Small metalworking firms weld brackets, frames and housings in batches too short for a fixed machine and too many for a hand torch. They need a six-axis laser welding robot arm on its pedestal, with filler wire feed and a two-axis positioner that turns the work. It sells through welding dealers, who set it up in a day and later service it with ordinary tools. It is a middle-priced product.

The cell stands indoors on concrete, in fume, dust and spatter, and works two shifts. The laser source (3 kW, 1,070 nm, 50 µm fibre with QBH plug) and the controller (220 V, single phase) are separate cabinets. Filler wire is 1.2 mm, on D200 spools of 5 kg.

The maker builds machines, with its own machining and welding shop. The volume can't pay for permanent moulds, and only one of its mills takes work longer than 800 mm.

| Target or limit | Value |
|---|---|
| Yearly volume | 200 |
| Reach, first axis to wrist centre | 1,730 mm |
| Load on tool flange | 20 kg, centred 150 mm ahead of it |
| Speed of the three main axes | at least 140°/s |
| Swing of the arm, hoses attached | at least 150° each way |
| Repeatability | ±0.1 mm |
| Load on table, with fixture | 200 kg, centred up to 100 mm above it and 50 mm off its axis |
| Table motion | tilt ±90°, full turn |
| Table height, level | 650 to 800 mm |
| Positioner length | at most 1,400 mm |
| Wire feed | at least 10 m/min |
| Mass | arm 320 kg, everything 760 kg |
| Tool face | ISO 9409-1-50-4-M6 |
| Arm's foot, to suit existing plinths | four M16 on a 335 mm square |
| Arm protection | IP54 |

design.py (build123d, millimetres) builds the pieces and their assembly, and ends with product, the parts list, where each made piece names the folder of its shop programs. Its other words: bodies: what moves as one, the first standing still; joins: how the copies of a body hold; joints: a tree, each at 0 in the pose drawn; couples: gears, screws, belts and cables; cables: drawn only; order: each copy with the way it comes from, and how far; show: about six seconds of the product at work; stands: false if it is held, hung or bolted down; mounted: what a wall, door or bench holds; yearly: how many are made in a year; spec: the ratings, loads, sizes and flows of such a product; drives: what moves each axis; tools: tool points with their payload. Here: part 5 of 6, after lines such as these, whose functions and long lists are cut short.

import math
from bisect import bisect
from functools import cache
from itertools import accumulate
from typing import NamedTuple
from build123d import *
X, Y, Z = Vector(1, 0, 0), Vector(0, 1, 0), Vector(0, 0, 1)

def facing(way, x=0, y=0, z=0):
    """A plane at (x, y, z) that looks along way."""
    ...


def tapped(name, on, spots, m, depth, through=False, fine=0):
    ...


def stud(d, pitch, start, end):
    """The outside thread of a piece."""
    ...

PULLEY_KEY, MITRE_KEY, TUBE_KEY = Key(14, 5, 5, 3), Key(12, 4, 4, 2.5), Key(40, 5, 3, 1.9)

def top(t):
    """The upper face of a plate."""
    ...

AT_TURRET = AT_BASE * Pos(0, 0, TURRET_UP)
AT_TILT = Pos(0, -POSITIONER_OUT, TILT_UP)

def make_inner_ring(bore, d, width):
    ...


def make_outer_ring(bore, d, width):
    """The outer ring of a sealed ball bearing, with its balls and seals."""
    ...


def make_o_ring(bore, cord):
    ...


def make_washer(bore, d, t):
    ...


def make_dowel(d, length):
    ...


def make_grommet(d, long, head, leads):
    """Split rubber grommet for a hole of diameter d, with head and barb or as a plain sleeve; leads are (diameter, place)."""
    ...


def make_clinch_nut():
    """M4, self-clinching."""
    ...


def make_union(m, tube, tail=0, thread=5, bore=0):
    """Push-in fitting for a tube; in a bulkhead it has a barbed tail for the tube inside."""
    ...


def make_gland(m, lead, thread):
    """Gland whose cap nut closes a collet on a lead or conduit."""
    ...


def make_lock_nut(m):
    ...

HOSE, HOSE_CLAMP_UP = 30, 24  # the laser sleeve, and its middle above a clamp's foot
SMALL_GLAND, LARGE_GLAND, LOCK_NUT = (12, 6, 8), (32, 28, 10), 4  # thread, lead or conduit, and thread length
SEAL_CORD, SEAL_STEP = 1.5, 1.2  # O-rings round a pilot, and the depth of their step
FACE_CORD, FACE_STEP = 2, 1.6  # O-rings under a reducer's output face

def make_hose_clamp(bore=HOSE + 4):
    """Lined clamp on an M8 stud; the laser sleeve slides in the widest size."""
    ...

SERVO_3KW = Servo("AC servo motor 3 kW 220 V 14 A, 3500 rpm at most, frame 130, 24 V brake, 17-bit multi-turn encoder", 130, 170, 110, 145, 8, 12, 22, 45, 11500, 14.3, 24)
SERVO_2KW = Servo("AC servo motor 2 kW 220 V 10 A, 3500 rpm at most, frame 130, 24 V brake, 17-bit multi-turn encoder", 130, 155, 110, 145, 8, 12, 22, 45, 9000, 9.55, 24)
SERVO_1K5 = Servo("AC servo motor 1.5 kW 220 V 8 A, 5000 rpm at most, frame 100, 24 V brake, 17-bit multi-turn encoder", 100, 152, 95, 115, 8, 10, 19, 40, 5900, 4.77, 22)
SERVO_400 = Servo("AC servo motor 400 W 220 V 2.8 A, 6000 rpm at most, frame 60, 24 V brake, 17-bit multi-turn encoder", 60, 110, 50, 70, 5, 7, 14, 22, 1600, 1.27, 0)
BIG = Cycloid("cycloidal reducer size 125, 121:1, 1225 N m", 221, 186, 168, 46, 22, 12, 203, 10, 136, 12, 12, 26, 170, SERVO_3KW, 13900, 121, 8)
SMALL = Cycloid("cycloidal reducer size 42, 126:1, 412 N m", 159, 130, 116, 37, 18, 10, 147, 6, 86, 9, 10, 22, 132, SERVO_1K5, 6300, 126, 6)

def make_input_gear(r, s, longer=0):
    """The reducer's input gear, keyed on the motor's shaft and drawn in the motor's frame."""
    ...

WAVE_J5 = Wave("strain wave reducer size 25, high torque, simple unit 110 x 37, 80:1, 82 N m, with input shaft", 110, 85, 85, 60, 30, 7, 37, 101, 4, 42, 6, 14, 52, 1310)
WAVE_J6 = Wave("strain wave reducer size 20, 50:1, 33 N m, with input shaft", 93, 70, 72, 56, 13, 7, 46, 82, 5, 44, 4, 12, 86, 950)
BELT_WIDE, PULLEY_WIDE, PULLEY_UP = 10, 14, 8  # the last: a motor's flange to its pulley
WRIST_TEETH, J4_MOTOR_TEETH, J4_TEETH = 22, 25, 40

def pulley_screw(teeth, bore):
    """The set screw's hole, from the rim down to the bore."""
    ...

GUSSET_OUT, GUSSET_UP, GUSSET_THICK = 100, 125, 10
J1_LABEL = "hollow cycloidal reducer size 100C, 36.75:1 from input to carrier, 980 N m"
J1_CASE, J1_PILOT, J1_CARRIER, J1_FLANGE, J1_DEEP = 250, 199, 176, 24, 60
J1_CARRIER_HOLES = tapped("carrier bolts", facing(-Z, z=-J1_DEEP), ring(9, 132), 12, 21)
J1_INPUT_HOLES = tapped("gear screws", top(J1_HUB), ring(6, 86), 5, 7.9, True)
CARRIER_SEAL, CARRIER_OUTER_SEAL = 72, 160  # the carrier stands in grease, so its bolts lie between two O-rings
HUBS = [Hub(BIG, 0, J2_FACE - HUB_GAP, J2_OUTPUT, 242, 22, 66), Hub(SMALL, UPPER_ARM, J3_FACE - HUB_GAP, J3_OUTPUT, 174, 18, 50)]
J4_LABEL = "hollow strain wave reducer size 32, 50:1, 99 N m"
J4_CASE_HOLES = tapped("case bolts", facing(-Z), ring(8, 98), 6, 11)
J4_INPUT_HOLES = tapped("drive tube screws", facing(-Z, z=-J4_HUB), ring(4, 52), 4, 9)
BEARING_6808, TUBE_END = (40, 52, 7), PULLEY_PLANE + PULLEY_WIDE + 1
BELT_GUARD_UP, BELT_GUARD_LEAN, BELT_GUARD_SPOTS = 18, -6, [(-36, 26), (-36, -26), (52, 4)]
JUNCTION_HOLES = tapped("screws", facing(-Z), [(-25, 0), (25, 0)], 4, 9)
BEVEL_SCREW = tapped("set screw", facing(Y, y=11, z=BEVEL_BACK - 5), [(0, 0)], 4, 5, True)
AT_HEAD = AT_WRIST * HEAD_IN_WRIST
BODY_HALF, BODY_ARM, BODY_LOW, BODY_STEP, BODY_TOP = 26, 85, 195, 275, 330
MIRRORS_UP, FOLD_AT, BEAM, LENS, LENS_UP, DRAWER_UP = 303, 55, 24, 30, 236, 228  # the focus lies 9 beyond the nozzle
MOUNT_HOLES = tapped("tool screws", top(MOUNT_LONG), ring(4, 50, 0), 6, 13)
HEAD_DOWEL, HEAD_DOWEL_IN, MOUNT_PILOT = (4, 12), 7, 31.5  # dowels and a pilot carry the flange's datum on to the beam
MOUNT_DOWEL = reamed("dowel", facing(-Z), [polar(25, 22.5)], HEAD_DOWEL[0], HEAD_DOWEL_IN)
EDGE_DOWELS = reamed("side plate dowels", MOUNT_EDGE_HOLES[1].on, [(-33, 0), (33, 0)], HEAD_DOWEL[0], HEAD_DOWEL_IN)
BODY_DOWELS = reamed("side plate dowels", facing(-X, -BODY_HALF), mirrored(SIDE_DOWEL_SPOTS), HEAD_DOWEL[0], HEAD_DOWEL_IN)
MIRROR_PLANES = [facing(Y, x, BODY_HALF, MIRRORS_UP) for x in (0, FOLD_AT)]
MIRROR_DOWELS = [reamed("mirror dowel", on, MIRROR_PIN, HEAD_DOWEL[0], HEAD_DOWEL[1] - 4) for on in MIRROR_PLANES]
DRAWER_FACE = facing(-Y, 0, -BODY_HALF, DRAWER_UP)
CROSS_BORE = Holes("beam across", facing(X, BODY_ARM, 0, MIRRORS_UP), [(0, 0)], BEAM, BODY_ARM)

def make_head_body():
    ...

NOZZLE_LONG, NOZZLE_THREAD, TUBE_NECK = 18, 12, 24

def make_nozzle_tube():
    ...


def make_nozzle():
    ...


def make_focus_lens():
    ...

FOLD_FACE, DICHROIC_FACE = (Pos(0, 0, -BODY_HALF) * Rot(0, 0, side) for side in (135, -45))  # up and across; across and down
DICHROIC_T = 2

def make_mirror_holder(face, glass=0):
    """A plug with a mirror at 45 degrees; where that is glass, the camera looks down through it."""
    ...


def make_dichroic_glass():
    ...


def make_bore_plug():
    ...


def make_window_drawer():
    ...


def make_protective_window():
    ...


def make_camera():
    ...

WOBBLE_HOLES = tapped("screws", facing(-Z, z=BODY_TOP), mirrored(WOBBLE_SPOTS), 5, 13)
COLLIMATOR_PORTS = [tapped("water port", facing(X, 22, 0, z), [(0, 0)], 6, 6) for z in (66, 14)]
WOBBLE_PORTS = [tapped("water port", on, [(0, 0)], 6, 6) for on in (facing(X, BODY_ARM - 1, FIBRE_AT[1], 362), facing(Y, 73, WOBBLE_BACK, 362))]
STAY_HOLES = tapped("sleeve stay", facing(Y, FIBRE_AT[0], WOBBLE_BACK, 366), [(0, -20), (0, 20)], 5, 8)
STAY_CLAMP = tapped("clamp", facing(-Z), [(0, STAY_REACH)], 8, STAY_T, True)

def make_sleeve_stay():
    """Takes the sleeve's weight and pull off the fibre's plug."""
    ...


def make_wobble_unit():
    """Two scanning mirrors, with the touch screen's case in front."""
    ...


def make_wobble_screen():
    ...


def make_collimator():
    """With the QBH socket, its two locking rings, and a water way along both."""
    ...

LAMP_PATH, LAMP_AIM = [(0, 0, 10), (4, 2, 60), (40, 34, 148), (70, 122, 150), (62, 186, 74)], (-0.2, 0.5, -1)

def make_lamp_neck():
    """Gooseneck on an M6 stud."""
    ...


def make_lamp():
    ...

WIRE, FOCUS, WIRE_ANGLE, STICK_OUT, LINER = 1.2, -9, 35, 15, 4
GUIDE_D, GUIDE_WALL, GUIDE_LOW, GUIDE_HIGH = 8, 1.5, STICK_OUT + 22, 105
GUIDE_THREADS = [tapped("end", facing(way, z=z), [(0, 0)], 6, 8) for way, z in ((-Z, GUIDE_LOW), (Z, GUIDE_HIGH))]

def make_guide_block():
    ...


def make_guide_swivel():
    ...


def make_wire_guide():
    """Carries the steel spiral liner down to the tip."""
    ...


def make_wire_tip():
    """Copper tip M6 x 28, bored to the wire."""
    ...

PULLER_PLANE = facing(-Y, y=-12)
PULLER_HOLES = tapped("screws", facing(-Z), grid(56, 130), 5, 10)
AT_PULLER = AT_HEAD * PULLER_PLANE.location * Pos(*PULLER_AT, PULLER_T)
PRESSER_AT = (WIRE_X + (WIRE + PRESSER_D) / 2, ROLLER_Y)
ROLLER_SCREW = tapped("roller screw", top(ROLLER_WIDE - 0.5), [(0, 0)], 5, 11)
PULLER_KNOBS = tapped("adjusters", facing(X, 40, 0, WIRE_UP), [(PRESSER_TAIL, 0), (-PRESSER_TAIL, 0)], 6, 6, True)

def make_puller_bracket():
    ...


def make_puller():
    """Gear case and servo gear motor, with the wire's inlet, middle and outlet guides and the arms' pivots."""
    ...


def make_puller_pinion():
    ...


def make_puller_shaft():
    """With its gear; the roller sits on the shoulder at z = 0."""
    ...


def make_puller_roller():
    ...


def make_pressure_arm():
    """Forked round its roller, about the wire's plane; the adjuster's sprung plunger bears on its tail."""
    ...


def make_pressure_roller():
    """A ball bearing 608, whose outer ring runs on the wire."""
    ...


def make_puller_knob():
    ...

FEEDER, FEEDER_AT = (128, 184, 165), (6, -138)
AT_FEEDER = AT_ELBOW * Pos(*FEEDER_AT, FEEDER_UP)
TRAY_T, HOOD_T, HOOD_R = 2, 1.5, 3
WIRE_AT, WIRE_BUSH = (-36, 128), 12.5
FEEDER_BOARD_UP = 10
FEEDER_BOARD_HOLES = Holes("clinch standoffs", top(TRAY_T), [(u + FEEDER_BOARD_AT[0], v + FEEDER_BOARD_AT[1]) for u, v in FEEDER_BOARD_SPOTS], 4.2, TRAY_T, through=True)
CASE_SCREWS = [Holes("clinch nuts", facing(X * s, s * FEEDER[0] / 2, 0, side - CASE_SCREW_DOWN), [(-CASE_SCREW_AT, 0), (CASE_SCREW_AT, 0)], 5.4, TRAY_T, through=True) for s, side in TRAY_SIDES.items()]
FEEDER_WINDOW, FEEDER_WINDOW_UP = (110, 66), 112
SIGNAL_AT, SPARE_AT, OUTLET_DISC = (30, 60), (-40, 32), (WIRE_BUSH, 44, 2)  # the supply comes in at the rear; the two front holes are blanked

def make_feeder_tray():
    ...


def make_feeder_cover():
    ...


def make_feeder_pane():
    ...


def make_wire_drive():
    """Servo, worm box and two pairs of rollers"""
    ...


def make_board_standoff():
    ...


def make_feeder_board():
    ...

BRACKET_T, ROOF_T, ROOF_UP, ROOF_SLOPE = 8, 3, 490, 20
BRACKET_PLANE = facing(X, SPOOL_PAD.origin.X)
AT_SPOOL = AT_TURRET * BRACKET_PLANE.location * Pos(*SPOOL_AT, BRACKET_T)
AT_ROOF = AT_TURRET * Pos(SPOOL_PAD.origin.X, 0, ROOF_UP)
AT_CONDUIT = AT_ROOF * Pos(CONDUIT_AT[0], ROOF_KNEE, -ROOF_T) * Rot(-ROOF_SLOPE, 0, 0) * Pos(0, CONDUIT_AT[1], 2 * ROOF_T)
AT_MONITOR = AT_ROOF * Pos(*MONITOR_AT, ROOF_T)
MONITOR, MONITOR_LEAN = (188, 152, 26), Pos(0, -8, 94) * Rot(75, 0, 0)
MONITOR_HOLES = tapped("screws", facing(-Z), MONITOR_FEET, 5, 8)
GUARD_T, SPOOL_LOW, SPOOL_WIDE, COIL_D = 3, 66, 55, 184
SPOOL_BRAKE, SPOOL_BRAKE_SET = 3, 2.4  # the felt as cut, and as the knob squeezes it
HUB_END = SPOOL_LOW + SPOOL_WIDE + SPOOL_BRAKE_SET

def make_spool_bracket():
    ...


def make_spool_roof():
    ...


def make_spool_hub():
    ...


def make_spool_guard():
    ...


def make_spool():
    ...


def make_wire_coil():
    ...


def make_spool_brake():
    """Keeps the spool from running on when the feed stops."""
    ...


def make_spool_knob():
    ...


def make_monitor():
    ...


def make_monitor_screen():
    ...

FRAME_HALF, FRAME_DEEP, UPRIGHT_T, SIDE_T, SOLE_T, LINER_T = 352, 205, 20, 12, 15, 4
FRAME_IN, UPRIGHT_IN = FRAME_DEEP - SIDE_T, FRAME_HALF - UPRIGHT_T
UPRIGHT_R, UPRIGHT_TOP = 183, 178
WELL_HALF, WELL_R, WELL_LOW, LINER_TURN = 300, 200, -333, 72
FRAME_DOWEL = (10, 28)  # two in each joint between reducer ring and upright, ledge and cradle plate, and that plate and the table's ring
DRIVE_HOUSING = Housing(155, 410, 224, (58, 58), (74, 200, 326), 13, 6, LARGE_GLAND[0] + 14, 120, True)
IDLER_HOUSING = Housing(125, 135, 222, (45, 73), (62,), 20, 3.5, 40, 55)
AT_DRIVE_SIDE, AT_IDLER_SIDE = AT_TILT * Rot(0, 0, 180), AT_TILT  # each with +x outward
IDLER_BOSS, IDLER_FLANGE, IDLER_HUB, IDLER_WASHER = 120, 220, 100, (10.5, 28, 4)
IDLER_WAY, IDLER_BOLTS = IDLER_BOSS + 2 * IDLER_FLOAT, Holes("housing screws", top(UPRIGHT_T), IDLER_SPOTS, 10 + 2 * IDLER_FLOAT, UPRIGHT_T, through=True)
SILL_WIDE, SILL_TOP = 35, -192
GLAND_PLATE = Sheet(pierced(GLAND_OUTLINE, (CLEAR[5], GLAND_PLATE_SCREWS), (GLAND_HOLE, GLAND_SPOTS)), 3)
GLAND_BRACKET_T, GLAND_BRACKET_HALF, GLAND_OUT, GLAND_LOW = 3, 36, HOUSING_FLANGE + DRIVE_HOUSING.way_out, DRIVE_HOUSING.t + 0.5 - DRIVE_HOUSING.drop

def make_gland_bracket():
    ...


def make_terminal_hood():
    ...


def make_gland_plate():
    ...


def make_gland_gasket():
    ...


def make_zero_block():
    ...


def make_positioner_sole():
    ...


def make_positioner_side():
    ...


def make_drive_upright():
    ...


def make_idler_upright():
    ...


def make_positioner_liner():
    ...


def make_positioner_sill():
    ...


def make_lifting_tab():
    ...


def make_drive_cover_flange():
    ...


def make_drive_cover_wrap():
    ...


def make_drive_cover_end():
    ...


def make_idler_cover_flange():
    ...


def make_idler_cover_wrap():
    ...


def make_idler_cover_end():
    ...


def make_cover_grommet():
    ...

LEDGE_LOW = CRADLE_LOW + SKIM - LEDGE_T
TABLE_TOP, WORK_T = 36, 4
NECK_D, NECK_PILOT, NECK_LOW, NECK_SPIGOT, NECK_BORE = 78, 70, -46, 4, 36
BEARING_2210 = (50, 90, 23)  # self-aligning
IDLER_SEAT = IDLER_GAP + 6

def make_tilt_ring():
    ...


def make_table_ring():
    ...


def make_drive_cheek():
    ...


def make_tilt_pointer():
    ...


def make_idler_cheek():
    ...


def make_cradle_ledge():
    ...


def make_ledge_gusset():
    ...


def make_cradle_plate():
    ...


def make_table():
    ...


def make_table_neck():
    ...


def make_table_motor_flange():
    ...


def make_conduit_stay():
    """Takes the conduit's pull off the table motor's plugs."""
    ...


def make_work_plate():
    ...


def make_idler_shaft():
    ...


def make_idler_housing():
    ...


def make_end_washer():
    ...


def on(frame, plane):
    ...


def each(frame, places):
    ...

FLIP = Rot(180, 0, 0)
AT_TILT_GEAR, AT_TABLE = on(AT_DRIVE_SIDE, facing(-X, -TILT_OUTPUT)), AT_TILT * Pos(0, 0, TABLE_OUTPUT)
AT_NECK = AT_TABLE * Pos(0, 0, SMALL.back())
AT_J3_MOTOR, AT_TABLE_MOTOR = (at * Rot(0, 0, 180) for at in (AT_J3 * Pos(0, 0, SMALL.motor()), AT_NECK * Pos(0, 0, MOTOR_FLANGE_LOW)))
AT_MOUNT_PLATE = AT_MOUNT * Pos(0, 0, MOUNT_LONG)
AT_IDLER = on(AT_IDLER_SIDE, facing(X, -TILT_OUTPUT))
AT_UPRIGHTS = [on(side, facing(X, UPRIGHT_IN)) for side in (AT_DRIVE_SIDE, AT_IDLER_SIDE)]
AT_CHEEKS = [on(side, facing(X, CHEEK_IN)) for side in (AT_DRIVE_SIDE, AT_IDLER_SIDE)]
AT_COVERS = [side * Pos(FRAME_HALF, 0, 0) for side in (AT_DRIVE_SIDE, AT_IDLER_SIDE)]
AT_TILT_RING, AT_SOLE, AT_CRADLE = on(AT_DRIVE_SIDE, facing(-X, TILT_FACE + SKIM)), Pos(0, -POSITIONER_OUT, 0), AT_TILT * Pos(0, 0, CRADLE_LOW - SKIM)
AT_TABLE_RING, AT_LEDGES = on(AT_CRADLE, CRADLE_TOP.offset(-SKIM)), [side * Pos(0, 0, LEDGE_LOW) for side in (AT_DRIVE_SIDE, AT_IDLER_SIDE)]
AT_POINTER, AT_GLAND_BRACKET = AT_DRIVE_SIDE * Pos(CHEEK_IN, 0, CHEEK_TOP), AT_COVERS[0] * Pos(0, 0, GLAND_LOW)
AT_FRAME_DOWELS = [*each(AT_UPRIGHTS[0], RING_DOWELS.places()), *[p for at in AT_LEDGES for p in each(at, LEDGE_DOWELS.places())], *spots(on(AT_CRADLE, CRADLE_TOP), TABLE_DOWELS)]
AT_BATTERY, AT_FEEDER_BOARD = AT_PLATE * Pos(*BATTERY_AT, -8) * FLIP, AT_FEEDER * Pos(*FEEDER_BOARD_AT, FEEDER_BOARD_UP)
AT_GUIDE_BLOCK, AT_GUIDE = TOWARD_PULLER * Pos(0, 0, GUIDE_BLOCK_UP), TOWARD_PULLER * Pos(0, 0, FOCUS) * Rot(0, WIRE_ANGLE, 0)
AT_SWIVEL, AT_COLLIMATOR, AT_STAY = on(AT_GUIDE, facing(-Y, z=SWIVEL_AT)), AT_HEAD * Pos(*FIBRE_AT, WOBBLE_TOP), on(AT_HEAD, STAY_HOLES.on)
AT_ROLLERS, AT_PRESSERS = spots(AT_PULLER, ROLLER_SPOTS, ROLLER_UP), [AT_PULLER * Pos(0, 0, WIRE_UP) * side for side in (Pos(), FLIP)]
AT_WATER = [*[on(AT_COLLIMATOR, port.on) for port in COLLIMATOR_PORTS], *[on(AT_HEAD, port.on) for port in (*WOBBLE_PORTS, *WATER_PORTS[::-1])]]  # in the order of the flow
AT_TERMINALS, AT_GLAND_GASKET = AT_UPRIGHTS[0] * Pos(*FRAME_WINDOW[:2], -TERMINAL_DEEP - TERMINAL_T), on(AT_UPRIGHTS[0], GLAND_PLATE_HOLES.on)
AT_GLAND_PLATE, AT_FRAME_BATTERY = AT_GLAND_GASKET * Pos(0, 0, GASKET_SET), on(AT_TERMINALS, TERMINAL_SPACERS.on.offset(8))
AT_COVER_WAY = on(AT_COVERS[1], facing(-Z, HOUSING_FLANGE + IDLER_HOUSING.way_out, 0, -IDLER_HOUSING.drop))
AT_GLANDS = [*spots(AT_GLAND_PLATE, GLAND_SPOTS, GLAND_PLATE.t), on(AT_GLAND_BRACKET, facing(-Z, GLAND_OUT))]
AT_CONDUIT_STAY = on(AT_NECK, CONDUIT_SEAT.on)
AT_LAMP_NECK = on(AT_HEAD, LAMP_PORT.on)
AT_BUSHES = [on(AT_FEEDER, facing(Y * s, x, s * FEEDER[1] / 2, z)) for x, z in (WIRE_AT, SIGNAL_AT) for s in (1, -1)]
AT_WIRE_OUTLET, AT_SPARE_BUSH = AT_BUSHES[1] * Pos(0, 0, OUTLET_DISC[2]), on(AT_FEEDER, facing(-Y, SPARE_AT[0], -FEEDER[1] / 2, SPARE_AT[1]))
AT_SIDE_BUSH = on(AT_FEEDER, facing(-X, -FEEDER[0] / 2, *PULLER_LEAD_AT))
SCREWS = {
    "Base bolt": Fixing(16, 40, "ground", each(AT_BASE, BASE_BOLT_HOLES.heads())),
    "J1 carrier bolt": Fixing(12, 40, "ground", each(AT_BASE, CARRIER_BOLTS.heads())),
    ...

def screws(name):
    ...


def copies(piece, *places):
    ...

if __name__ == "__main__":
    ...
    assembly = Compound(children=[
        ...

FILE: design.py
        *copies(make_head_body(), AT_HEAD),  # Head body
        *copies(make_dowel(*HEAD_DOWEL), *[at * p for at, sets in ((AT_MOUNT_PLATE, (MOUNT_DOWEL, EDGE_DOWELS)), (AT_HEAD, (BODY_DOWELS, *MIRROR_DOWELS))) for holes in sets for p in holes.places(-holes.depth)]),  # Head dowel
        *copies(make_nozzle_tube(), AT_HEAD),  # Nozzle tube
        *copies(make_nozzle(), AT_HEAD),  # Nozzle
        *copies(make_focus_lens(), AT_HEAD * Pos(0, 0, LENS_UP)),  # Focus lens
        *copies(make_mirror_holder(DICHROIC_FACE, DICHROIC_T), on(AT_HEAD, MIRROR_PLANES[0])),  # Dichroic mirror
        *copies(make_dichroic_glass(), on(AT_HEAD, MIRROR_PLANES[0]) * DICHROIC_FACE),  # Dichroic glass
        *copies(make_bore_plug(), on(AT_HEAD, CROSS_BORE.on)),  # Bore plug
        *copies(make_mirror_holder(FOLD_FACE), on(AT_HEAD, MIRROR_PLANES[1])),  # Fold mirror
        *copies(make_window_drawer(), on(AT_HEAD, DRAWER_FACE)),  # Window drawer
        *copies(make_protective_window(), AT_HEAD * Pos(0, 0, DRAWER_UP)),  # Protective window
        *copies(make_camera(), AT_HEAD * Pos(0, 0, BODY_TOP)),  # Camera
        *copies(make_wobble_unit(), AT_HEAD),  # Wobble unit
        *copies(make_wobble_screen(), on(AT_HEAD, facing(-Y, FOLD_AT, -54, 338))),  # Wobble screen
        *copies(make_collimator(), AT_COLLIMATOR),  # Collimator
        *copies(make_sleeve_stay(), AT_STAY),  # Sleeve stay
        *copies(make_hose_clamp(HOSE), *each(AT_STAY, STAY_CLAMP.heads())),  # Sleeve clamp
        *copies(make_union(6, 6), *AT_WATER),  # Head union
        *copies(make_lamp_neck(), AT_LAMP_NECK),  # Lamp neck
        *copies(make_lamp(), on(AT_LAMP_NECK, Plane(LAMP_PATH[-1], z_dir=LAMP_AIM))),  # Lamp
        *copies(make_guide_block(), AT_GUIDE_BLOCK),  # Guide block
        *copies(make_wire_guide(), AT_GUIDE),  # Wire guide
        *copies(make_guide_swivel(), AT_SWIVEL),  # Guide swivel
        *copies(make_wire_tip(), AT_GUIDE),  # Wire tip
        *copies(make_union(6, LINER, bore=LINER), on(AT_GUIDE, GUIDE_THREADS[1].on)),  # Liner collet
        *copies(make_puller_bracket(), on(AT_HEAD, PULLER_PLANE)),  # Puller bracket
        *copies(make_puller(), AT_PULLER),  # Puller
        *copies(make_puller_pinion(), AT_PULLER),  # Puller pinion
        *copies(make_puller_shaft(), *AT_ROLLERS),  # Puller shaft
        *copies(make_puller_roller(), *AT_ROLLERS),  # Puller roller
        *copies(make_pressure_arm(), *AT_PRESSERS),  # Pressure arm
        *copies(make_pressure_roller(), *[at * Pos(*PRESSER_AT) for at in AT_PRESSERS]),  # Pressure roller
        *copies(make_puller_knob(), *each(AT_PULLER, PULLER_KNOBS.heads())),  # Puller knob
        *copies(make_feeder_tray(), AT_FEEDER),  # Feeder tray
        *copies(make_board_standoff(), *each(AT_FEEDER, FEEDER_BOARD_HOLES.places(-TRAY_T))),  # Board standoff
        *copies(make_clinch_nut(), *[p * FLIP for holes in CASE_SCREWS for p in each(AT_FEEDER, holes.places(-TRAY_T))]),  # Clinch nut
        *copies(make_feeder_cover(), AT_FEEDER * Pos(0, 0, FEEDER[2])),  # Feeder cover
        *copies(make_feeder_pane(), on(AT_FEEDER, facing(-X, FEEDER[0] / 2, 0, FEEDER_WINDOW_UP))),  # Feeder pane
        *copies(make_wire_drive(), AT_FEEDER),  # Wire drive
        *copies(make_feeder_board(), AT_FEEDER_BOARD),  # Feeder board
        *copies(make_union(*SMALL_GLAND[:2], thread=SMALL_GLAND[2]), AT_BUSHES[0], AT_WIRE_OUTLET, AT_CONDUIT),  # Conduit union
        *copies(make_washer(*OUTLET_DISC), AT_BUSHES[1]),  # Outlet disc
        *copies(make_gland(*SMALL_GLAND), AT_BUSHES[2], AT_SIDE_BUSH),  # Feeder gland
        *copies(make_lock_nut(SMALL_GLAND[0]), *[at * Pos(0, 0, -TRAY_T) * FLIP for at in (*AT_BUSHES[:3], AT_SIDE_BUSH)], AT_CONDUIT * Pos(0, 0, -ROOF_T) * FLIP),  # Small lock nut
        *copies(make_grommet(WIRE_BUSH, TRAY_T, 20, []), AT_BUSHES[3], AT_SPARE_BUSH),  # Blanking plug
        *copies(make_spool_bracket(), on(AT_TURRET, BRACKET_PLANE)),  # Spool bracket
        *copies(make_spool_roof(), AT_ROOF),  # Spool roof
        *copies(make_spool_guard(), AT_SPOOL),  # Spool guard
        *copies(make_spool_hub(), AT_SPOOL),  # Spool hub
        *copies(make_spool(), AT_SPOOL * Pos(0, 0, SPOOL_LOW)),  # Spool
        *copies(make_wire_coil(), AT_SPOOL * Pos(0, 0, SPOOL_LOW)),  # Wire coil
        *copies(make_spool_brake(), AT_SPOOL * Pos(0, 0, HUB_END - SPOOL_BRAKE)),  # Spool brake
        *copies(make_spool_knob(), AT_SPOOL * Pos(0, 0, HUB_END)),  # Spool knob
        *copies(make_monitor(), AT_MONITOR),  # Monitor
        *copies(make_monitor_screen(), AT_MONITOR * MONITOR_LEAN),  # Monitor screen
        *copies(make_positioner_sole(), AT_SOLE),  # Positioner sole
        *copies(make_positioner_side(), *[on(side, facing(-Y, y=-FRAME_IN)) for side in (AT_DRIVE_SIDE, AT_IDLER_SIDE)]),  # Positioner side
        *copies(make_drive_upright(), AT_UPRIGHTS[0]),  # Drive upright
        *copies(make_idler_upright(), AT_UPRIGHTS[1]),  # Idler upright
        *copies(make_positioner_liner(), AT_TILT * Pos(0, 0, WELL_LOW - LINER_T)),  # Positioner liner
        *copies(make_positioner_sill(), *[side * Pos(UPRIGHT_IN, 0, SILL_TOP - LINER_T) for side in (AT_DRIVE_SIDE, AT_IDLER_SIDE)]),  # Positioner sill
        *copies(make_lifting_tab(), *[side * Pos(UPRIGHT_IN, 0, UPRIGHT_TOP) for side in (AT_DRIVE_SIDE, AT_IDLER_SIDE)]),  # Lifting tab
        *copies(make_drive_cover_flange(), on(AT_COVERS[0], facing(X))),  # Drive cover flange
        *copies(make_drive_cover_wrap(), AT_COVERS[0] * DRIVE_HOUSING.wrap_at()),  # Drive cover wrap
        *copies(make_drive_cover_end(), AT_COVERS[0] * DRIVE_HOUSING.end_at()),  # Drive cover end
        *copies(make_idler_cover_flange(), on(AT_COVERS[1], facing(X))),  # Idler cover flange

        *copies(make_idler_cover_wrap(), AT_COVERS[1] * IDLER_HOUSING.wrap_at()),  # Idler cover wrap
        *copies(make_idler_cover_end(), AT_COVERS[1] * IDLER_HOUSING.end_at()),  # Idler cover end
        *copies(make_cover_grommet(), AT_COVER_WAY),  # Cover grommet
        *copies(make_zero_block(), on(AT_IDLER_SIDE, facing(-Y, UPRIGHT_IN, UPRIGHT_T / 2))),  # Zero block
        *copies(make_terminal_hood(), AT_TERMINALS),  # Terminal hood
        *copies(make_gland_gasket(), AT_GLAND_GASKET),  # Gland gasket
        *copies(make_gland_plate(), AT_GLAND_PLATE),  # Gland plate
        *copies(make_gland_bracket(), AT_GLAND_BRACKET),  # Gland bracket
        *copies(make_gland(*LARGE_GLAND), *AT_GLANDS),  # Conduit gland
        *copies(make_lock_nut(LARGE_GLAND[0]), *[at * Pos(0, 0, -t) * FLIP for at, t in zip(AT_GLANDS, (GLAND_PLATE.t, GLAND_PLATE.t, GLAND_BRACKET_T))]),  # Large lock nut
        *copies(make_tilt_ring(), AT_TILT_RING),  # Tilt ring
        *copies(make_dowel(*FRAME_DOWEL), *[at * Pos(0, 0, -FRAME_DOWEL[1] / 2) for at in AT_FRAME_DOWELS]),  # Frame dowel
        *copies(make_idler_housing(), AT_IDLER),  # Idler housing
        *copies(make_washer(*IDLER_WASHER), *each(AT_UPRIGHTS[1], IDLER_BOLTS.heads())),  # Idler washer
        *copies(make_inner_ring(*BEARING_2210), AT_IDLER * Pos(0, 0, IDLER_SEAT)),  # Idler bearing inner ring
        *copies(make_outer_ring(*BEARING_2210), AT_IDLER * Pos(0, 0, IDLER_SEAT)),  # Idler bearing outer ring
        *copies(make_idler_shaft(), AT_IDLER),  # Idler shaft
        *copies(make_end_washer(), AT_IDLER * Pos(0, 0, IDLER_SEAT + BEARING_2210[2])),  # End washer
        *copies(make_drive_cheek(), AT_CHEEKS[0]),  # Drive cheek
        *copies(make_tilt_pointer(), AT_POINTER),  # Tilt pointer
        *copies(make_idler_cheek(), AT_CHEEKS[1]),  # Idler cheek
        *copies(make_cradle_ledge(), *AT_LEDGES),  # Cradle ledge
        *copies(make_ledge_gusset(), *[on(side, facing(-Y, 0, s * 100 + GUSSET_THICK / 2, LEDGE_LOW)) for side in (AT_DRIVE_SIDE, AT_IDLER_SIDE) for s in (1, -1)]),  # Ledge gusset
        *copies(make_cradle_plate(), AT_CRADLE),  # Cradle plate
        *copies(make_table_ring(), AT_TABLE_RING),  # Table ring
        *copies(make_table_neck(), AT_NECK),  # Table neck
        *copies(make_o_ring(NECK_PILOT, SEAL_CORD), AT_NECK * Pos(0, 0, NECK_LOW - SEAL_STEP / 2)),  # Neck O-ring
        *copies(make_table_motor_flange(), AT_NECK),  # Table motor flange
        *copies(make_conduit_stay(), AT_CONDUIT_STAY),  # Conduit stay
        *copies(make_input_gear(SMALL, SERVO_2KW, 34), AT_TABLE_MOTOR),  # Table input gear
        *copies(make_table(), AT_TABLE),  # Table
        *copies(make_work_plate(), AT_TABLE * Pos(0, 0, TABLE_TOP)),  # Work plate
        *screws("Base bolt"),  # Base bolt
        *screws("J1 carrier bolt"),  # J1 carrier bolt
        *screws("Connector plate screw"),  # Connector plate screw
        *screws("Base earth screw"),  # Base earth screw
        *screws("Base connector screw"),  # Base connector screw
        *screws("Battery board screw"),  # Battery board screw
        *screws("Frame battery screw"),  # Frame battery screw
        *screws("Gland plate screw"),  # Gland plate screw
        *screws("J1 case bolt"),  # J1 case bolt
        *screws("J1 stop pin"),  # J1 stop pin
        *screws("Lower clamp screw"),  # Lower clamp screw
        *screws("Upper clamp screw"),  # Upper clamp screw
        *screws("J1 grease plug"),  # J1 grease plug
        *screws("J1 outlet plug"),  # J1 outlet plug
        *screws("Outrigger screw"),  # Outrigger screw
        *screws("Centre gear screw"),  # Centre gear screw
        *screws("Pinion set screw"),  # Pinion set screw
        *screws("J1 motor screw"),  # J1 motor screw
        *screws("J2 case bolt"),  # J2 case bolt
        *screws("J2 motor screw"),  # J2 motor screw
        *screws("J2 gear screw"),  # J2 gear screw
        *screws("J2 output bolt"),  # J2 output bolt
        *screws("J3 output bolt"),  # J3 output bolt
        *screws("Arm grease plug"),  # Arm grease plug
        *screws("J2 inlet plug"),  # J2 inlet plug
        *screws("J3 inlet plug"),  # J3 inlet plug
        *screws("Tilt inlet plug"),  # Tilt inlet plug
        *screws("Table inlet plug"),  # Table inlet plug
        *screws("Table grease plug"),  # Table grease plug
        *screws("Wrist grease plug"),  # Wrist grease plug
        *screws("Belt guard screw"),  # Belt guard screw
        *screws("J3 case bolt"),  # J3 case bolt
        *screws("J3 motor screw"),  # J3 motor screw
        *screws("J3 gear screw"),  # J3 gear screw
        *screws("Lifting plate screw"),  # Lifting plate screw
        *screws("J4 case bolt"),  # J4 case bolt
        *screws("Drive tube screw"),  # Drive tube screw
        *screws("Bearing plate screw"),  # Bearing plate screw
        *screws("J4 motor screw"),  # J4 motor screw
        *screws("J4 tension screw"),  # J4 tension screw
        *screws("J4 motor set screw"),  # J4 motor set screw
        *screws("J4 pulley set screw"),  # J4 pulley set screw
        *screws("Junction screw"),  # Junction screw
        *screws("Belt cover screw"),  # Belt cover screw
        *screws("J4 output screw"),  # J4 output screw
        *screws("J5 case screw"),  # J5 case screw
        *screws("J5 motor screw"),  # J5 motor screw
        *screws("J6 motor screw"),  # J6 motor screw
        *screws("J5 tension screw"),  # J5 tension screw
        *screws("J6 tension screw"),  # J6 tension screw
        *screws("J5 motor set screw"),  # J5 motor set screw
        *screws("J5 pulley set screw"),  # J5 pulley set screw
        *screws("J6 motor set screw"),  # J6 motor set screw
        *screws("J6 pulley set screw"),  # J6 pulley set screw
        *screws("Cross shaft set screw"),  # Cross shaft set screw
        *screws("J6 input set screw"),  # J6 input set screw
        *screws("Side cover screw"),  # Side cover screw
        *screws("J5 output screw"),  # J5 output screw
        *screws("Trunnion screw"),  # Trunnion screw
        *screws("J6 case screw"),  # J6 case screw
        *screws("Tool flange screw"),  # Tool flange screw
        *screws("Collision mount screw"),  # Collision mount screw
        *screws("Mount plate screw"),  # Mount plate screw
        *screws("Side plate screw"),  # Side plate screw
        *screws("Bracket screw"),  # Bracket screw
        *screws("Head screw"),  # Head screw
        *screws("Collar screw"),  # Collar screw
        *screws("Wobble unit screw"),  # Wobble unit screw
        *screws("Camera screw"),  # Camera screw
        *screws("Mirror screw"),  # Mirror screw
        *screws("Drawer screw"),  # Drawer screw
        *screws("Lens set screw"),  # Lens set screw
        *screws("Guide block screw"),  # Guide block screw
        *screws("Guide set screw"),  # Guide set screw
        *screws("Swivel screw"),  # Swivel screw
        *screws("Sleeve stay screw"),  # Sleeve stay screw
        *screws("Puller screw"),  # Puller screw
        *screws("Roller screw"),  # Roller screw
        *screws("Second roller screw"),  # Second roller screw
        *screws("Feeder screw"),  # Feeder screw
        *screws("Feeder board screw"),  # Feeder board screw
        *screws("Feeder cover screw"),  # Feeder cover screw
        *screws("Spool bracket bolt"),  # Spool bracket bolt
        *screws("Spool hub screw"),  # Spool hub screw
        *screws("Monitor screw"),  # Monitor screw
        *screws("Jack screw"),  # Jack screw
        *screws("Frame earth screw"),  # Frame earth screw
        *screws("Frame connector screw"),  # Frame connector screw
        *screws("Tilt ring bolt"),  # Tilt ring bolt
        *screws("Tilt case bolt"),  # Tilt case bolt
        *screws("Tilt motor screw"),  # Tilt motor screw
        *screws("Tilt gear screw"),  # Tilt gear screw
        *screws("Idler housing bolt"),  # Idler housing bolt
        *screws("Gland bracket screw"),  # Gland bracket screw
        *screws("Pointer screw"),  # Pointer screw
        *screws("Slotted cover screw"),  # Slotted cover screw
        *screws("Tilt output bolt"),  # Tilt output bolt
        *screws("Tilt grease plug"),  # Tilt grease plug
        *screws("Idler shaft bolt"),  # Idler shaft bolt
        *screws("Idler end screw"),  # Idler end screw
        *screws("Cradle bolt"),  # Cradle bolt
        *screws("Table ring bolt"),  # Table ring bolt
        *screws("Table case bolt"),  # Table case bolt
        *screws("Table motor screw"),  # Table motor screw
        *screws("Neck screw"),  # Neck screw
        *screws("Conduit stay screw"),  # Conduit stay screw
        *screws("Table gear screw"),  # Table gear screw
        *screws("Table output bolt"),  # Table output bolt
        *screws("Work plate screw"),  # Work plate screw
    ])


# ---------------------------------------------------------------- pieces and bodies

BLUE, DEEP_BLUE, YELLOW, BLACK, WHITE, ANODISED = "#0b8fd6 paint", "#0b62ad paint", "#f0cf3c paint", "#1b1c1e paint", "#e6e6e6 paint", "#202124 anodised aluminium"
S235, DC01, C45, GEAR_STEEL, IRON = "mild steel S235", "steel DC01", "steel C45", "alloy steel 42CrMo4", "ductile iron"
AL6061, A356, NBR = "aluminium 6061-T6", "aluminium A356", "rubber NBR"  # the foundry brings the A356 castings to T6 before they are machined
WOBBLE_LABEL = "wobble unit for 3 kW with two scanning mirrors, touch screen, f 75 collimator and QBH socket for a 50 um fibre, 15 V 20 W"
LAMP_LABEL, PULLER_LABEL = "blue gooseneck lamp 24 V 3 W", "four-roller wire puller with 24 V 30 W servo, 30:1 gearbox and built-in CANopen driver"
SPOOL_LABEL, MONITOR_LABEL = "spool D200 with 5 kg of 1.2 mm filler wire", "7 inch monitor 12 V 6 W on its foot"


def made(folder, material, finish, **more):
    return {"folder": folder, "material": material, "finish": finish, **more}


def bought(label, finish, grams, threads=None):
    return {"bought": label, "finish": finish, "grams": grams, **({"threads": threads} if threads else {})}


def part_of(unit, finish, share, threads=None):
    """A part of a bought unit, with its share of the unit's mass."""
    return bought(unit.label, finish, round(unit.grams * share), threads)


def rubber(label, grams):
    return {**bought(label, "black rubber", grams), "material": NBR}


def o_ring(bore, cord):
    return {"bought": f"ORING {bore}x{cord}"}


def pulley(teeth, bore, grams):
    return bought(f"5M timing pulley, {teeth} teeth, bore {bore} with keyway", "aluminium", grams, pulley_screw(teeth, bore).threads())


def parallel_key(key):
    return bought(f"parallel key DIN 6885 {key.wide} x {key.high} x {key.long}", "steel", round(key.wide * key.high * key.long * 0.007, 1))


def screwed_in(label, finish, grams, m, pitch, long):
    return bought(label, finish, grams, [stud(m, pitch, (0, 0, 0), (0, 0, -long))])


def lock_nut(m, grams):
    return bought(f"gland lock nut M{m}x1.5", "nickel", grams, tapped("", top(LOCK_NUT), [(0, 0)], m, LOCK_NUT, fine=1.5).threads())


def belt(length):
    return {**bought(f"toothed belt {length}-5M-{BELT_WIDE}", "black rubber", round(length * 0.04)), "material": "rubber CR"}


PIECES = {
    "Pedestal foot": made("pedestal_foot", S235, BLACK),
    "Pedestal column": made("pedestal_column", S235, BLACK),
    "Pedestal top": made("pedestal_top", S235, BLACK),
    "Pedestal gusset": made("pedestal_gusset", S235, BLACK),
    "Floor anchor": bought("wedge anchor M16 with nut and washer", "zinc steel", 95),
    "Base dowel": {"bought": "ISO2338 12x24"},
    "Base": made("base", IRON, BLUE),
    "J1 cable tube": made("j1_cable_tube", S235, "blackened steel"),
    "J1 buffer": screwed_in("steel stop pin M16 class 10.9 with a polyurethane sleeve 34 x 20", "#c8a030 paint", 72, 16, 2, 16),
    "Stop pad": bought("steel stop pin M16 class 10.9 with a polyurethane sleeve 26 x 10", "#c8a030 paint", 48, [stud(16, 2, (0, 0, 0), (0, 0, -16))]),
    "Plate gasket": made("plate_gasket", NBR, "black rubber"),
    "Connector plate": made("connector_plate", S235, "zinc steel"),
    "Lower cable clamp": bought("split strain-relief clamp for six cables, with rubber inserts", "black plastic", 70),
    "Upper cable clamp": bought("split strain-relief clamp for five cables, with rubber inserts", "black plastic", 45),
    "Heavy connector": bought("keyed heavy-duty connector size 16B with hood and four modules, 500 V, 40 A power and 10 A signal contacts, PE", "#9a9da0 paint", 700),
    "Earth lug": bought("ring terminal M6 for 4 mm2, with serrated eye", "nickel", 3),
    "User socket": bought("16-pin round panel socket M20x1.5, 60 V 3 A", "nickel", 25, [stud(20, 1.5, (0, 0, 0), (0, 0, -5))]),
    "Head gas union": bought("push-in union M12x1 for 8 mm tube", "nickel", 14, [stud(12, 1, (0, 0, 0), (0, 0, -5))]),
    "Gas union": bought("bulkhead union M12x1 for 8 mm tube, push-in and barb", "nickel", 16, [stud(12, 1, (0, 0, 0), (0, 0, -5))]),
    "Board spacer": bought("hexagon spacer M3 x 8", "brass", 1.5, [stud(3, 0.5, (0, 0, 0), (0, 0, -4)), *tapped("", top(8), [(0, 0)], 3, 6).threads()]),
    "Battery board": made("battery_board", "FR4", "green plastic"),
    "J1 reducer carrier": bought(J1_LABEL, "steel", 8200, J1_CARRIER_HOLES.threads()),
    "J1 reducer case": bought(J1_LABEL, "steel", 8600),
    "J1 main bearing": bought(J1_LABEL, "steel", 400),
    "J1 reducer input": bought(J1_LABEL, "steel", 1200, J1_INPUT_HOLES.threads()),
    "J1 centre gear": made("j1_centre_gear", GEAR_STEEL, "steel"),
    "J1 pinion": made("j1_pinion", GEAR_STEEL, "steel"),
    "Turret": made("turret", IRON, BLUE),
    "J1 lip seal": rubber("lip seal 60 x 75 x 8", 18),
    "J1 main seal": rubber("lip seal DIN 3760 AS 200 x 230 x 15", 210),
    "Lifting eye": bought("lifting eye DIN 580 M12", "zinc steel", 165, [stud(12, 1.75, (0, 0, 0), (0, 0, -20))]),
    "J1 carrier O-ring": o_ring(CARRIER_SEAL, FACE_CORD),
    "J1 outer O-ring": o_ring(CARRIER_OUTER_SEAL, FACE_CORD),
    "J1 case O-ring": o_ring(J1_PILOT, SEAL_CORD),
    "Large pilot O-ring": o_ring(SERVO_2KW.pilot, SEAL_CORD),
    "Small pilot O-ring": o_ring(SERVO_1K5.pilot, SEAL_CORD),
    "Hose clamp": bought("lined hose clamp 34 mm on an M8 stud", "zinc steel", 40, [stud(8, 1.25, (0, 0, 0), (0, 0, -10))]),
    "Harness clamp": screwed_in("lined hose clamp 28 mm on an M8 stud", "zinc steel", 40, 8, 1.25, 10),
    "Turret grommet": rubber("split sleeve for a 28 mm harness in a 44 mm hole", 24),
    "Servo 2 kW stator": part_of(SERVO_2KW, BLACK, 0.56),
    "Servo 2 kW brake": part_of(SERVO_2KW, BLACK, 0.17),
    "Servo 2 kW encoder": part_of(SERVO_2KW, "black plastic", 0.05),
    "Servo 2 kW rotor": part_of(SERVO_2KW, "steel", 0.22, SERVO_2KW.end_hole().threads()),
    "Servo 3 kW stator": part_of(SERVO_3KW, BLACK, 0.56),
    "Servo 3 kW brake": part_of(SERVO_3KW, BLACK, 0.17),
    "Servo 3 kW encoder": part_of(SERVO_3KW, "black plastic", 0.05),
    "Servo 3 kW rotor": part_of(SERVO_3KW, "steel", 0.22, SERVO_3KW.end_hole().threads()),
    "Servo 1500 W stator": part_of(SERVO_1K5, BLACK, 0.56),
    "Servo 1500 W brake": part_of(SERVO_1K5, BLACK, 0.17),
    "Servo 1500 W encoder": part_of(SERVO_1K5, "black plastic", 0.05),
    "Servo 1500 W rotor": part_of(SERVO_1K5, "steel", 0.22, SERVO_1K5.end_hole().threads()),
    "Servo 400 W stator": part_of(SERVO_400, BLACK, 0.56),
    "Servo 400 W brake": part_of(SERVO_400, BLACK, 0.17),
    "Servo 400 W encoder": part_of(SERVO_400, "black plastic", 0.05),
    "Servo 400 W rotor": part_of(SERVO_400, "steel", 0.22, SERVO_400.end_hole().threads()),
    "Large reducer case": part_of(BIG, "steel", 0.36),
    "Large main bearing": part_of(BIG, "steel", 0.03),
    "Large reducer output": part_of(BIG, "steel", 0.56, BIG.out_holes().threads()),
    "Large input gear": part_of(BIG, "steel", 0.02),
    "Large motor adapter": made("large_motor_adapter", C45, "blackened steel"),
    "Large adapter O-ring": o_ring(BIG.pilot, SEAL_CORD),
    "Small reducer case": part_of(SMALL, "steel", 0.36),
    "Small main bearing": part_of(SMALL, "steel", 0.03),
    "Small reducer output": part_of(SMALL, "steel", 0.56, SMALL.out_holes().threads()),
    "Small input gear": part_of(SMALL, "steel", 0.02),
    "Small motor adapter": made("small_motor_adapter", C45, "blackened steel"),
    "Small adapter O-ring": o_ring(SMALL.pilot, SEAL_CORD),
    "Upper arm": made("upper_arm", IRON, BLUE),
    "Large output O-ring": o_ring(HUBS[0].seal, FACE_CORD),
    "Small output O-ring": o_ring(HUBS[1].seal, FACE_CORD),
    "Elbow housing": made("elbow_housing", A356, BLUE),
    "J4 reducer case": bought(J4_LABEL, "steel", 1200, J4_CASE_HOLES.threads()),
    "J4 crossed roller": bought(J4_LABEL, "steel", 270),
    "J4 flexspline": bought(J4_LABEL, "steel", 1080),
    "J4 wave generator": bought(J4_LABEL, "steel", 550, J4_INPUT_HOLES.threads()),
    "J4 drive tube": made("j4_drive_tube", C45, "blackened steel"),
    "Drive tube bearing inner ring": bought("ball bearing 6808-2RS", "steel", 10),
    "Drive tube bearing outer ring": bought("ball bearing 6808-2RS", "steel", 23),
    "J4 bearing plate": made("j4_bearing_plate", AL6061, "aluminium"),
    "J4 motor seal": made("j4_motor_seal", "foam", "black rubber"),
    "J4 motor plate": made("j4_motor_plate", S235, "zinc steel"),
    "J4 motor pulley": pulley(J4_MOTOR_TEETH, SERVO_400.shaft, 40),
    "J4 pulley": pulley(J4_TEETH, BEARING_6808[0], 70),
    "Wrist pulley": pulley(WRIST_TEETH, SERVO_400.shaft, 30),
    "J4 belt": belt(380),
    "J5 belt": belt(550),
    "J6 belt": belt(410),
    "Drive tube key": parallel_key(TUBE_KEY),
    "Guard spacer": bought(f"hexagon spacer M3 x {BELT_GUARD_UP}", "brass", 3.5, [stud(3, 0.5, (0, 0, 0), (0, 0, -4)), *tapped("", top(BELT_GUARD_UP), [(0, 0)], 3, 6).threads()]),
    "Junction": bought("keyed plug-in block for four 34 x 15 plug modules, 64 poles at 400 V and up to 25 A, with PE and two 8 mm gas couplings", "grey plastic", 120, JUNCTION_HOLES.threads()),
    "Belt gasket": made("belt_gasket", NBR, "black rubber"),
    "Belt cover": made("belt_cover", A356, BLUE),
    "J3 lead grommet": rubber("split grommet for two leads in a 26 mm hole", 5),
    "J4 lead grommet": rubber("split grommet for two leads in an 18 mm hole", 3),
    "Harness grommet": rubber("split sleeve for a 28 mm harness in a 40 mm hole", 11),
    "Forearm": made("forearm", A356, BLUE),
    "J4 guard tube": made("j4_guard_tube", AL6061, "aluminium"),
    "J4 cable bush": {**bought("push-in cable bush for a 27 mm bore", "black plastic", 1), "material": "PA6"},
    "Wrist motor plate": made("wrist_motor_plate", S235, "zinc steel"),
    "Side gasket": made("side_gasket", "foam", "black rubber"),
    "Side cover": made("side_cover", A356, BLUE),
    "J5 reducer case": part_of(WAVE_J5, "blackened steel", 0.5),
    "J5 crossed roller": part_of(WAVE_J5, "steel", 0.08),
    "J5 flexspline": part_of(WAVE_J5, "steel", 0.27, WAVE_J5.out_holes().threads()),
    "J5 wave generator": part_of(WAVE_J5, "steel", 0.15),
    "J6 reducer case": part_of(WAVE_J6, "blackened steel", 0.5),
    "J6 crossed roller": part_of(WAVE_J6, "steel", 0.08),
    "J6 flexspline": part_of(WAVE_J6, "steel", 0.27, WAVE_J6.out_holes().threads()),
    "J6 wave generator": part_of(WAVE_J6, "steel", 0.15),
    "Wrist housing": made("wrist_housing", A356, BLUE),
    "Wrist trunnion": made("wrist_trunnion", AL6061, "aluminium"),
    "Trunnion bearing inner ring": bought("ball bearing 6816-2RS", "steel", 50),
    "Trunnion bearing outer ring": bought("ball bearing 6816-2RS", "steel", 100),
    "J6 cross shaft": made("j6_cross_shaft", C45, "steel"),
    "Cross shaft bearing inner ring": bought("ball bearing 6902-2RS", "steel", 5),
    "Cross shaft bearing outer ring": bought("ball bearing 6902-2RS", "steel", 11),
    "Cross shaft seal": {**rubber("lip seal DIN 3760 A 15 x 25 x 7, FKM", 4), "material": "rubber FKM"},
    "Shaft spacer": made("shaft_spacer", C45, "steel"),
    "Mitre gear": bought("hardened and ground spiral mitre gear, right hand, module 1.5, 20 teeth, bore 12 with keyway", "blackened steel", 43, BEVEL_SCREW.threads()),
    "Input mitre gear": bought("hardened and ground spiral mitre gear, left hand, module 1.5, 20 teeth, bore 12 with keyway", "blackened steel", 43, BEVEL_SCREW.threads()),
    "Mitre key": parallel_key(MITRE_KEY),
    "Pulley key": parallel_key(PULLEY_KEY),
    "Tool flange": made("tool_flange", C45, "blackened steel"),
    "Tool dowel": {"bought": "ISO2338 6x12"},
    "Collision mount": bought("collision mount with 24 V trip switch", BLACK, 550, MOUNT_HOLES.threads()),
    "Mount plate": made("mount_plate", AL6061, ANODISED),
    "Head side plate": made("head_side_plate", AL6061, ANODISED),
    "Head body": made("head_body", AL6061, ANODISED),
    "Head dowel": {"bought": "ISO2338 4x12"},
    "Nozzle tube": made("nozzle_tube", AL6061, ANODISED, threads=tapped("", facing(-Z, z=NOZZLE_LONG), [(0, 0)], NOZZLE_THREAD, 12, fine=1).threads()),
    "Nozzle": made("nozzle", "copper", "copper", threads=[stud(NOZZLE_THREAD, 1, (0, 0, NOZZLE_LONG + 2), (0, 0, NOZZLE_LONG + 10))]),
    "Focus lens": {**bought("focus lens f 250 in its ring mount, coated for 1070 nm", "clear", 12), "material": "glass"},
    "Dichroic mirror": bought("dichroic mirror 34 x 26 in its holder", "aluminium", 85),
    "Dichroic glass": {**bought("dichroic mirror 34 x 26 in its holder", "clear", 4), "material": "glass"},
    "Bore plug": bought(f"sealing plug {BEAM} x 6", "aluminium", 7),
    "Fold mirror": bought("fold mirror 34 x 26 in its holder", "aluminium", 95),
    "Window drawer": bought("sealed drawer with protective window", "#8a8d90 paint", 50),
    "Protective window": {**bought("sealed drawer with protective window", "clear", 2), "material": "glass"},
    "Camera": bought("coaxial seam camera 12 V 2 W with lens", "#55585c paint", 220),
    "Wobble unit": bought(WOBBLE_LABEL, "#55585c paint", 750, [t for holes in (WOBBLE_HOLES, STAY_HOLES, *WOBBLE_PORTS) for t in holes.threads()]),
    "Wobble screen": bought(WOBBLE_LABEL, "white plastic", 10),
    "Collimator": bought(WOBBLE_LABEL, BLACK, 320, [t for port in COLLIMATOR_PORTS for t in port.threads()]),
    "Sleeve clamp": screwed_in("lined hose clamp 30 mm on an M8 stud", "black plastic", 40, 8, 1.25, 10),
    "Head union": bought("push-in union M6 for 6 mm tube", "nickel", 7, [stud(6, 1, (0, 0, 0), (0, 0, -5))]),
    "Lamp neck": bought(LAMP_LABEL, "chrome", 70, [stud(6, 1, (0, 0, 0), (0, 0, -6))]),
    "Lamp": bought(LAMP_LABEL, "#dfe6ff plastic", 25),
    "Guide block": made("guide_block", AL6061, ANODISED),
    "Wire guide": made("wire_guide", "stainless steel 304", "stainless steel"),
    "Wire tip": bought("copper wire tip M6 x 28 for 1.2 mm wire", "copper", 8, [stud(6, 1, (0, 0, GUIDE_LOW), (0, 0, GUIDE_LOW + 6))]),
    "Liner collet": screwed_in("collet fitting M6 for a 4 mm steel spiral liner", "brass", 6, 6, 1, 5),
    "Puller bracket": made("puller_bracket", "aluminium 5052-H32", WHITE),
    "Puller": bought(PULLER_LABEL, "#303234 plastic", 700, PULLER_HOLES.threads() + PULLER_KNOBS.threads()),
    "Puller pinion": bought(PULLER_LABEL, "steel", 26),
    "Puller shaft": bought(PULLER_LABEL, "steel", 80, ROLLER_SCREW.threads()),
    "Pressure arm": bought(PULLER_LABEL, "#303234 plastic", 20),
    "Pressure roller": bought(PULLER_LABEL, "steel", 12),
    "Puller roller": bought("V-groove feed roller 38 for 1.2 mm wire", "steel", 105),
    "Puller knob": bought("sprung pressure adjuster on an M6 stud", "#c0281e plastic", 20, [stud(6, 1, (0, 0, 0), (0, 0, -8))]),
    "Feeder tray": made("feeder_tray", DC01, "#2c3f78 paint"),
    "Board standoff": {"bought": f"STANDOFF M3x{FEEDER_BOARD_UP}"},
    "Clinch nut": {"bought": "CLINCH M4"},
    "Feeder cover": made("feeder_cover", DC01, WHITE),
    "Feeder pane": made("feeder_pane", "acrylic", "#16181c plastic"),
    "Wire drive": bought("four-roller wire drive with 24 V 60 W servo and built-in CANopen driver", "aluminium", 2300),
    "Feeder board": made("feeder_board", "FR4", "green plastic"),
    "Conduit union": screwed_in("bulkhead push-in union M12x1.5 for a 6 mm wire conduit", "black plastic", 12, SMALL_GLAND[0], 1.5, SMALL_GLAND[2]),
    "Outlet disc": {**bought("insulating washer 44 x 12.5 x 2", "black plastic", 3), "material": "PA6"},
    "Feeder gland": screwed_in("cable gland M12x1.5 for 3 to 6.5 mm", "black plastic", 4, SMALL_GLAND[0], 1.5, SMALL_GLAND[2]),
    "Small lock nut": lock_nut(SMALL_GLAND[0], 4),
    "Blanking plug": rubber("blanking plug for a 12 mm hole", 2),
    "Spool bracket": made("spool_bracket", S235, BLACK),
    "Spool roof": made("spool_roof", S235, BLACK),
    "Spool guard": {**bought("clear spool cover 300", "clear", 600), "material": "PC"},
    "Spool hub": made("spool_hub", AL6061, "aluminium"),
    "Spool": bought(SPOOL_LABEL, "black plastic", 250),
    "Wire coil": bought(SPOOL_LABEL, "stainless steel", 5000),
    "Spool brake": {**bought("felt washer 66 x 50.5 x 3", "grey felt", 1.5), "material": "felt"},
    "Spool knob": bought("star knob 80 with M12 stud", "black plastic", 110, [stud(12, 1.75, (0, 0, 0), (0, 0, -18))]),
    "Monitor": bought(MONITOR_LABEL, "black plastic", 650, MONITOR_HOLES.threads()),
    "Monitor screen": bought(MONITOR_LABEL, "#1b2433 plastic", 50),
    "Positioner sole": made("positioner_sole", S235, DEEP_BLUE),
    "Positioner side": made("positioner_side", S235, DEEP_BLUE),
    "Drive upright": made("drive_upright", S235, DEEP_BLUE),
    "Idler upright": made("idler_upright", S235, DEEP_BLUE),
    "Positioner liner": made("positioner_liner", S235, DEEP_BLUE),
    "Positioner sill": made("positioner_sill", S235, DEEP_BLUE),
    "Lifting tab": made("lifting_tab", S235, DEEP_BLUE),
    "Drive cover flange": made("drive_cover_flange", S235, YELLOW),
    "Drive cover wrap": made("drive_cover_wrap", DC01, YELLOW),
    "Drive cover end": made("drive_cover_end", DC01, YELLOW),
    "Idler cover flange": made("idler_cover_flange", S235, YELLOW),
    "Idler cover wrap": made("idler_cover_wrap", DC01, YELLOW),
    "Idler cover end": made("idler_cover_end", DC01, YELLOW),
    "Cover grommet": rubber("sleeve grommet for a 40 mm hole", 14),
    "Conduit gland": screwed_in("conduit gland M32x1.5 for 28 mm corrugated conduit", "black plastic", 22, LARGE_GLAND[0], 1.5, LARGE_GLAND[2]),
    "Large lock nut": lock_nut(LARGE_GLAND[0], 12),
    "Tilt ring": made("tilt_ring", S235, "zinc steel"),
    "Frame dowel": {"bought": "ISO2338 10x28"},
    "Idler washer": bought("hardened washer DIN 6340 M10", "blackened steel", 17),
    "Idler housing": made("idler_housing", C45, "zinc steel"),
    "Idler bearing inner ring": bought("self-aligning ball bearing 2210-2RS", "steel", 190),
    "Idler bearing outer ring": bought("self-aligning ball bearing 2210-2RS", "steel", 380),
    "Idler shaft": made("idler_shaft", C45, "blackened steel"),
    "End washer": made("end_washer", S235, "zinc steel"),
    "Drive cheek": made("drive_cheek", S235, YELLOW),
    "Idler cheek": made("idler_cheek", S235, YELLOW),
    "Cradle ledge": made("cradle_ledge", S235, YELLOW),
    "Ledge gusset": made("ledge_gusset", S235, YELLOW),
    "Cradle plate": made("cradle_plate", S235, DEEP_BLUE),
    "Table ring": made("table_ring", S235, "zinc steel"),
    "Table neck": made("table_neck", C45, "blackened steel"),
    "Neck O-ring": o_ring(NECK_PILOT, SEAL_CORD),
    "Table motor flange": made("table_motor_flange", C45, "blackened steel"),
    "Table input gear": part_of(SMALL, "steel", 0.065),
    "Table": made("table", C45, "blackened steel"),
    "Work plate": made("work_plate", S235, "#74777a paint"),
    "J4 belt guard": made("j4_belt_guard", DC01, "zinc steel"),
    "J5 washer ring": made("j5_washer_ring", "spring steel", "blackened steel"),
    "Mitre spacer": made("mitre_spacer", C45, "steel"),
    "Guide swivel": made("guide_swivel", AL6061, ANODISED),
    "Sleeve stay": made("sleeve_stay", AL6061, ANODISED),
    "Zero block": made("zero_block", S235, DEEP_BLUE),
    "Terminal hood": made("terminal_hood", S235, DEEP_BLUE),
    "Gland plate": made("gland_plate", S235, DEEP_BLUE),
    "Gland gasket": made("gland_gasket", NBR, "black rubber"),
    "Conduit stay": made("conduit_stay", AL6061, ANODISED),
    "J1 cable bush": made("j1_cable_bush", "acetal (POM)", "black plastic"),
    "Sleeve outrigger": made("sleeve_outrigger", S235, BLACK),
    "Gland bracket": made("gland_bracket", DC01, "zinc steel"),
    "Tilt pointer": made("tilt_pointer", DC01, YELLOW),
    "Lifting plate": made("lifting_plate", "stainless steel 304", "stainless steel"),
    **{name: {"bought": f"{s.kind} M{s.m}x{s.length}", "finish": "blackened steel"} for name, s in SCREWS.items()}}

BODIES = {
    "ground": ["Base-1"],
    "turret": ["Stop pad-1", "Stop pad-2", "Turret grommet-1", "Lifting eye-2", "Upper cable clamp-1", "J1 reducer case-1", "J1 main bearing-1", "J1 main bearing-2", "Turret-1", "J1 lip seal-1", "Lifting eye-1", "J1 case O-ring-1",
        "Large pilot O-ring-1", "Large pilot O-ring-2", "Hose clamp-1", "Servo 2 kW stator-1", "Servo 2 kW brake-1", "Servo 2 kW encoder-1", "Servo 3 kW stator-1", "Servo 3 kW brake-1",
        "Servo 3 kW encoder-1", "Large reducer case-1", "Large main bearing-1", "Large main bearing-2", "Large motor adapter-1", "Large adapter O-ring-1", "Conduit union-3", "Small lock nut-5", "Spool bracket-1",
        "Spool roof-1", "Spool guard-1", "Spool hub-1", "Spool brake-1", "Spool knob-1", "Monitor-1", "Monitor screen-1", "J1 cable bush-2", "Sleeve outrigger-1"],
    "elbow": ["Stop pad-3", "User socket-2", "Gas union-3", "Gas union-4", "Small pilot O-ring-1", "Servo 1500 W stator-1", "Servo 1500 W brake-1", "Servo 1500 W encoder-1", "Servo 400 W stator-1",
        "Servo 400 W brake-1", "Servo 400 W encoder-1", "Small reducer case-1", "Small main bearing-1", "Small main bearing-2", "Small motor adapter-1", "Small adapter O-ring-1", "Elbow housing-1",
        "J4 reducer case-1", "J4 crossed roller-1", "Drive tube bearing outer ring-1", "J4 bearing plate-1", "J4 motor seal-1", "J4 motor plate-1", "J4 belt-1", "Junction-1", "Belt gasket-1",
        "Belt cover-1", "J3 lead grommet-1", "J4 lead grommet-1", "Harness grommet-1", "Feeder tray-1", "Board standoff-1", "Board standoff-2", "Board standoff-3", "Board standoff-4", "Clinch nut-1",
        "Clinch nut-2", "Clinch nut-3", "Clinch nut-4", "Feeder cover-1", "Feeder pane-1", "Wire drive-1", "Feeder board-1", "Conduit union-1", "Conduit union-2", "Feeder gland-1", "Feeder gland-2",
        "Small lock nut-1", "Small lock nut-2", "Small lock nut-3", "Small lock nut-4", "Blanking plug-1", "Hose clamp-4", "J4 belt guard-1", "Guard spacer-1", "Guard spacer-2", "Guard spacer-3",
        "Lifting eye-4", "Lifting plate-1", "Blanking plug-2", "Outlet disc-1"],
    "head": ["Head gas union-1", "J6 flexspline-1", "Tool flange-1", "Tool dowel-1", "Collision mount-1", "Mount plate-1", "Head side plate-1", "Head side plate-2", "Head body-1", "Nozzle tube-1",
        "Nozzle-1", "Focus lens-1", "Dichroic mirror-1", "Dichroic glass-1", "Bore plug-1", "Fold mirror-1", "Window drawer-1", "Protective window-1", "Camera-1", "Wobble unit-1", "Wobble screen-1",
        "Collimator-1", "Lamp neck-1", "Lamp-1", "Guide block-1", "Guide swivel-1", "Wire guide-1", "Wire tip-1", "Liner collet-1", "Puller bracket-1", "Puller-1", "Puller knob-1", "Puller knob-2",
        "Pressure arm-1", "Pressure arm-2", "Pressure roller-1", "Pressure roller-2", "Sleeve stay-1", "Sleeve clamp-1", *[f"Head union-{n}" for n in range(1, 7)], *[f"Head dowel-{n}" for n in range(1, 8)]],
    "feed roller": ["Puller shaft-1", "Puller roller-1"],
    "second roller": ["Puller shaft-2", "Puller roller-2"],
    "feed pinion": ["Puller pinion-1"],
    "j1 input": ["J1 reducer input-1", "J1 centre gear-1"],
    "j1 rotor": ["J1 pinion-1", "Servo 2 kW rotor-1"],
    "cradle": ["Large pilot O-ring-4", "Servo 2 kW stator-3", "Servo 2 kW brake-3", "Servo 2 kW encoder-3", "Large reducer output-2", "Small reducer case-2", "Small main bearing-3",
        "Small main bearing-4", "Small adapter O-ring-2", "Large output O-ring-2", "Idler bearing inner ring-1", "Idler shaft-1", "End washer-1", "Drive cheek-1", "Idler cheek-1", "Cradle ledge-1",
        "Cradle ledge-2", "Ledge gusset-1", "Ledge gusset-2", "Ledge gusset-3", "Ledge gusset-4", "Cradle plate-1", "Table ring-1", "Table neck-1", "Neck O-ring-1", "Table motor flange-1",
        "Conduit stay-1", "Harness clamp-3", "Tilt pointer-1", *[f"Frame dowel-{n}" for n in range(3, 9)]],
    "upper arm": ["Harness clamp-1", "Harness clamp-2", "Hose clamp-2", "Hose clamp-3", "Large reducer output-1", "Small reducer output-1", "Upper arm-1", "Large output O-ring-1", "Small output O-ring-1"],
    "tilt rotor": ["Servo 2 kW rotor-2", "Large input gear-2"],
    "table rotor": ["Servo 2 kW rotor-3", "Table input gear-1"],
    "j2 rotor": ["Servo 3 kW rotor-1", "Large input gear-1"],
    "j3 rotor": ["Servo 1500 W rotor-1", "Small input gear-1"],
    "forearm": ["Servo 400 W stator-2", "Servo 400 W stator-3", "Servo 400 W brake-2", "Servo 400 W brake-3", "Servo 400 W encoder-2", "Servo 400 W encoder-3", "J4 flexspline-1", "J5 belt-1",
        "J6 belt-1", "Forearm-1", "J4 guard tube-1", "J4 cable bush-1", "J4 cable bush-2", "Wrist motor plate-1", "Wrist motor plate-2", "Side gasket-1", "Side gasket-2", "Side cover-1", "Side cover-2",
        "J5 reducer case-1", "J5 crossed roller-1", "Trunnion bearing outer ring-1"],
    "j4 rotor": ["Servo 400 W rotor-1", "J4 motor pulley-1"],
    "j5 rotor": ["Servo 400 W rotor-2", "Wrist pulley-1"],
    "j6 rotor": ["Servo 400 W rotor-3", "Wrist pulley-3"],
    "table": ["Small reducer output-2", "Small output O-ring-2", "Table-1", "Work plate-1"],
    "j4 input": ["J4 wave generator-1", "J4 drive tube-1", "Drive tube bearing inner ring-1", "J4 pulley-1", "Drive tube key-1"],
    "j5 input": ["Wrist pulley-2", "J5 wave generator-1"],

    "j6 shaft": ["Wrist pulley-4", "J6 cross shaft-1", "Cross shaft bearing inner ring-1", "Cross shaft bearing inner ring-2", "Shaft spacer-1", "Mitre gear-1", "Mitre key-1", "Pulley key-1"],
    "wrist": ["J5 flexspline-1", "J6 reducer case-1", "J6 crossed roller-1", "Wrist housing-1", "Wrist trunnion-1", "Trunnion bearing inner ring-1", "Cross shaft bearing outer ring-1",
        "Cross shaft bearing outer ring-2", "Cross shaft seal-1", "J5 washer ring-1"],
    "j6 input": ["J6 wave generator-1", "Input mitre gear-1", "Mitre spacer-1", "Mitre key-2"],
    "spool": ["Spool-1", "Wire coil-1"]}


def named(piece, *numbers):
    return [f"{piece}-{n}" for n in numbers or range(1, len(SCREWS[piece].places) + 1)]


for fixing_name, fixing in SCREWS.items():
    BODIES[fixing.body] += named(fixing_name)


# ---------------------------------------------------------------- joints and drives

def way(frame, direction=Z):
    """A direction of a frame, in the product's."""
    return (frame * Pos(direction)).position - frame.position


def hinge(name, parent, moves, frame, direction=Z, span=None):
    return {"name": name, "type": "hinge", "on": parent, "moves": moves, "at": frame.position, "axis": way(frame, direction), **({"range": span} if span else {})}
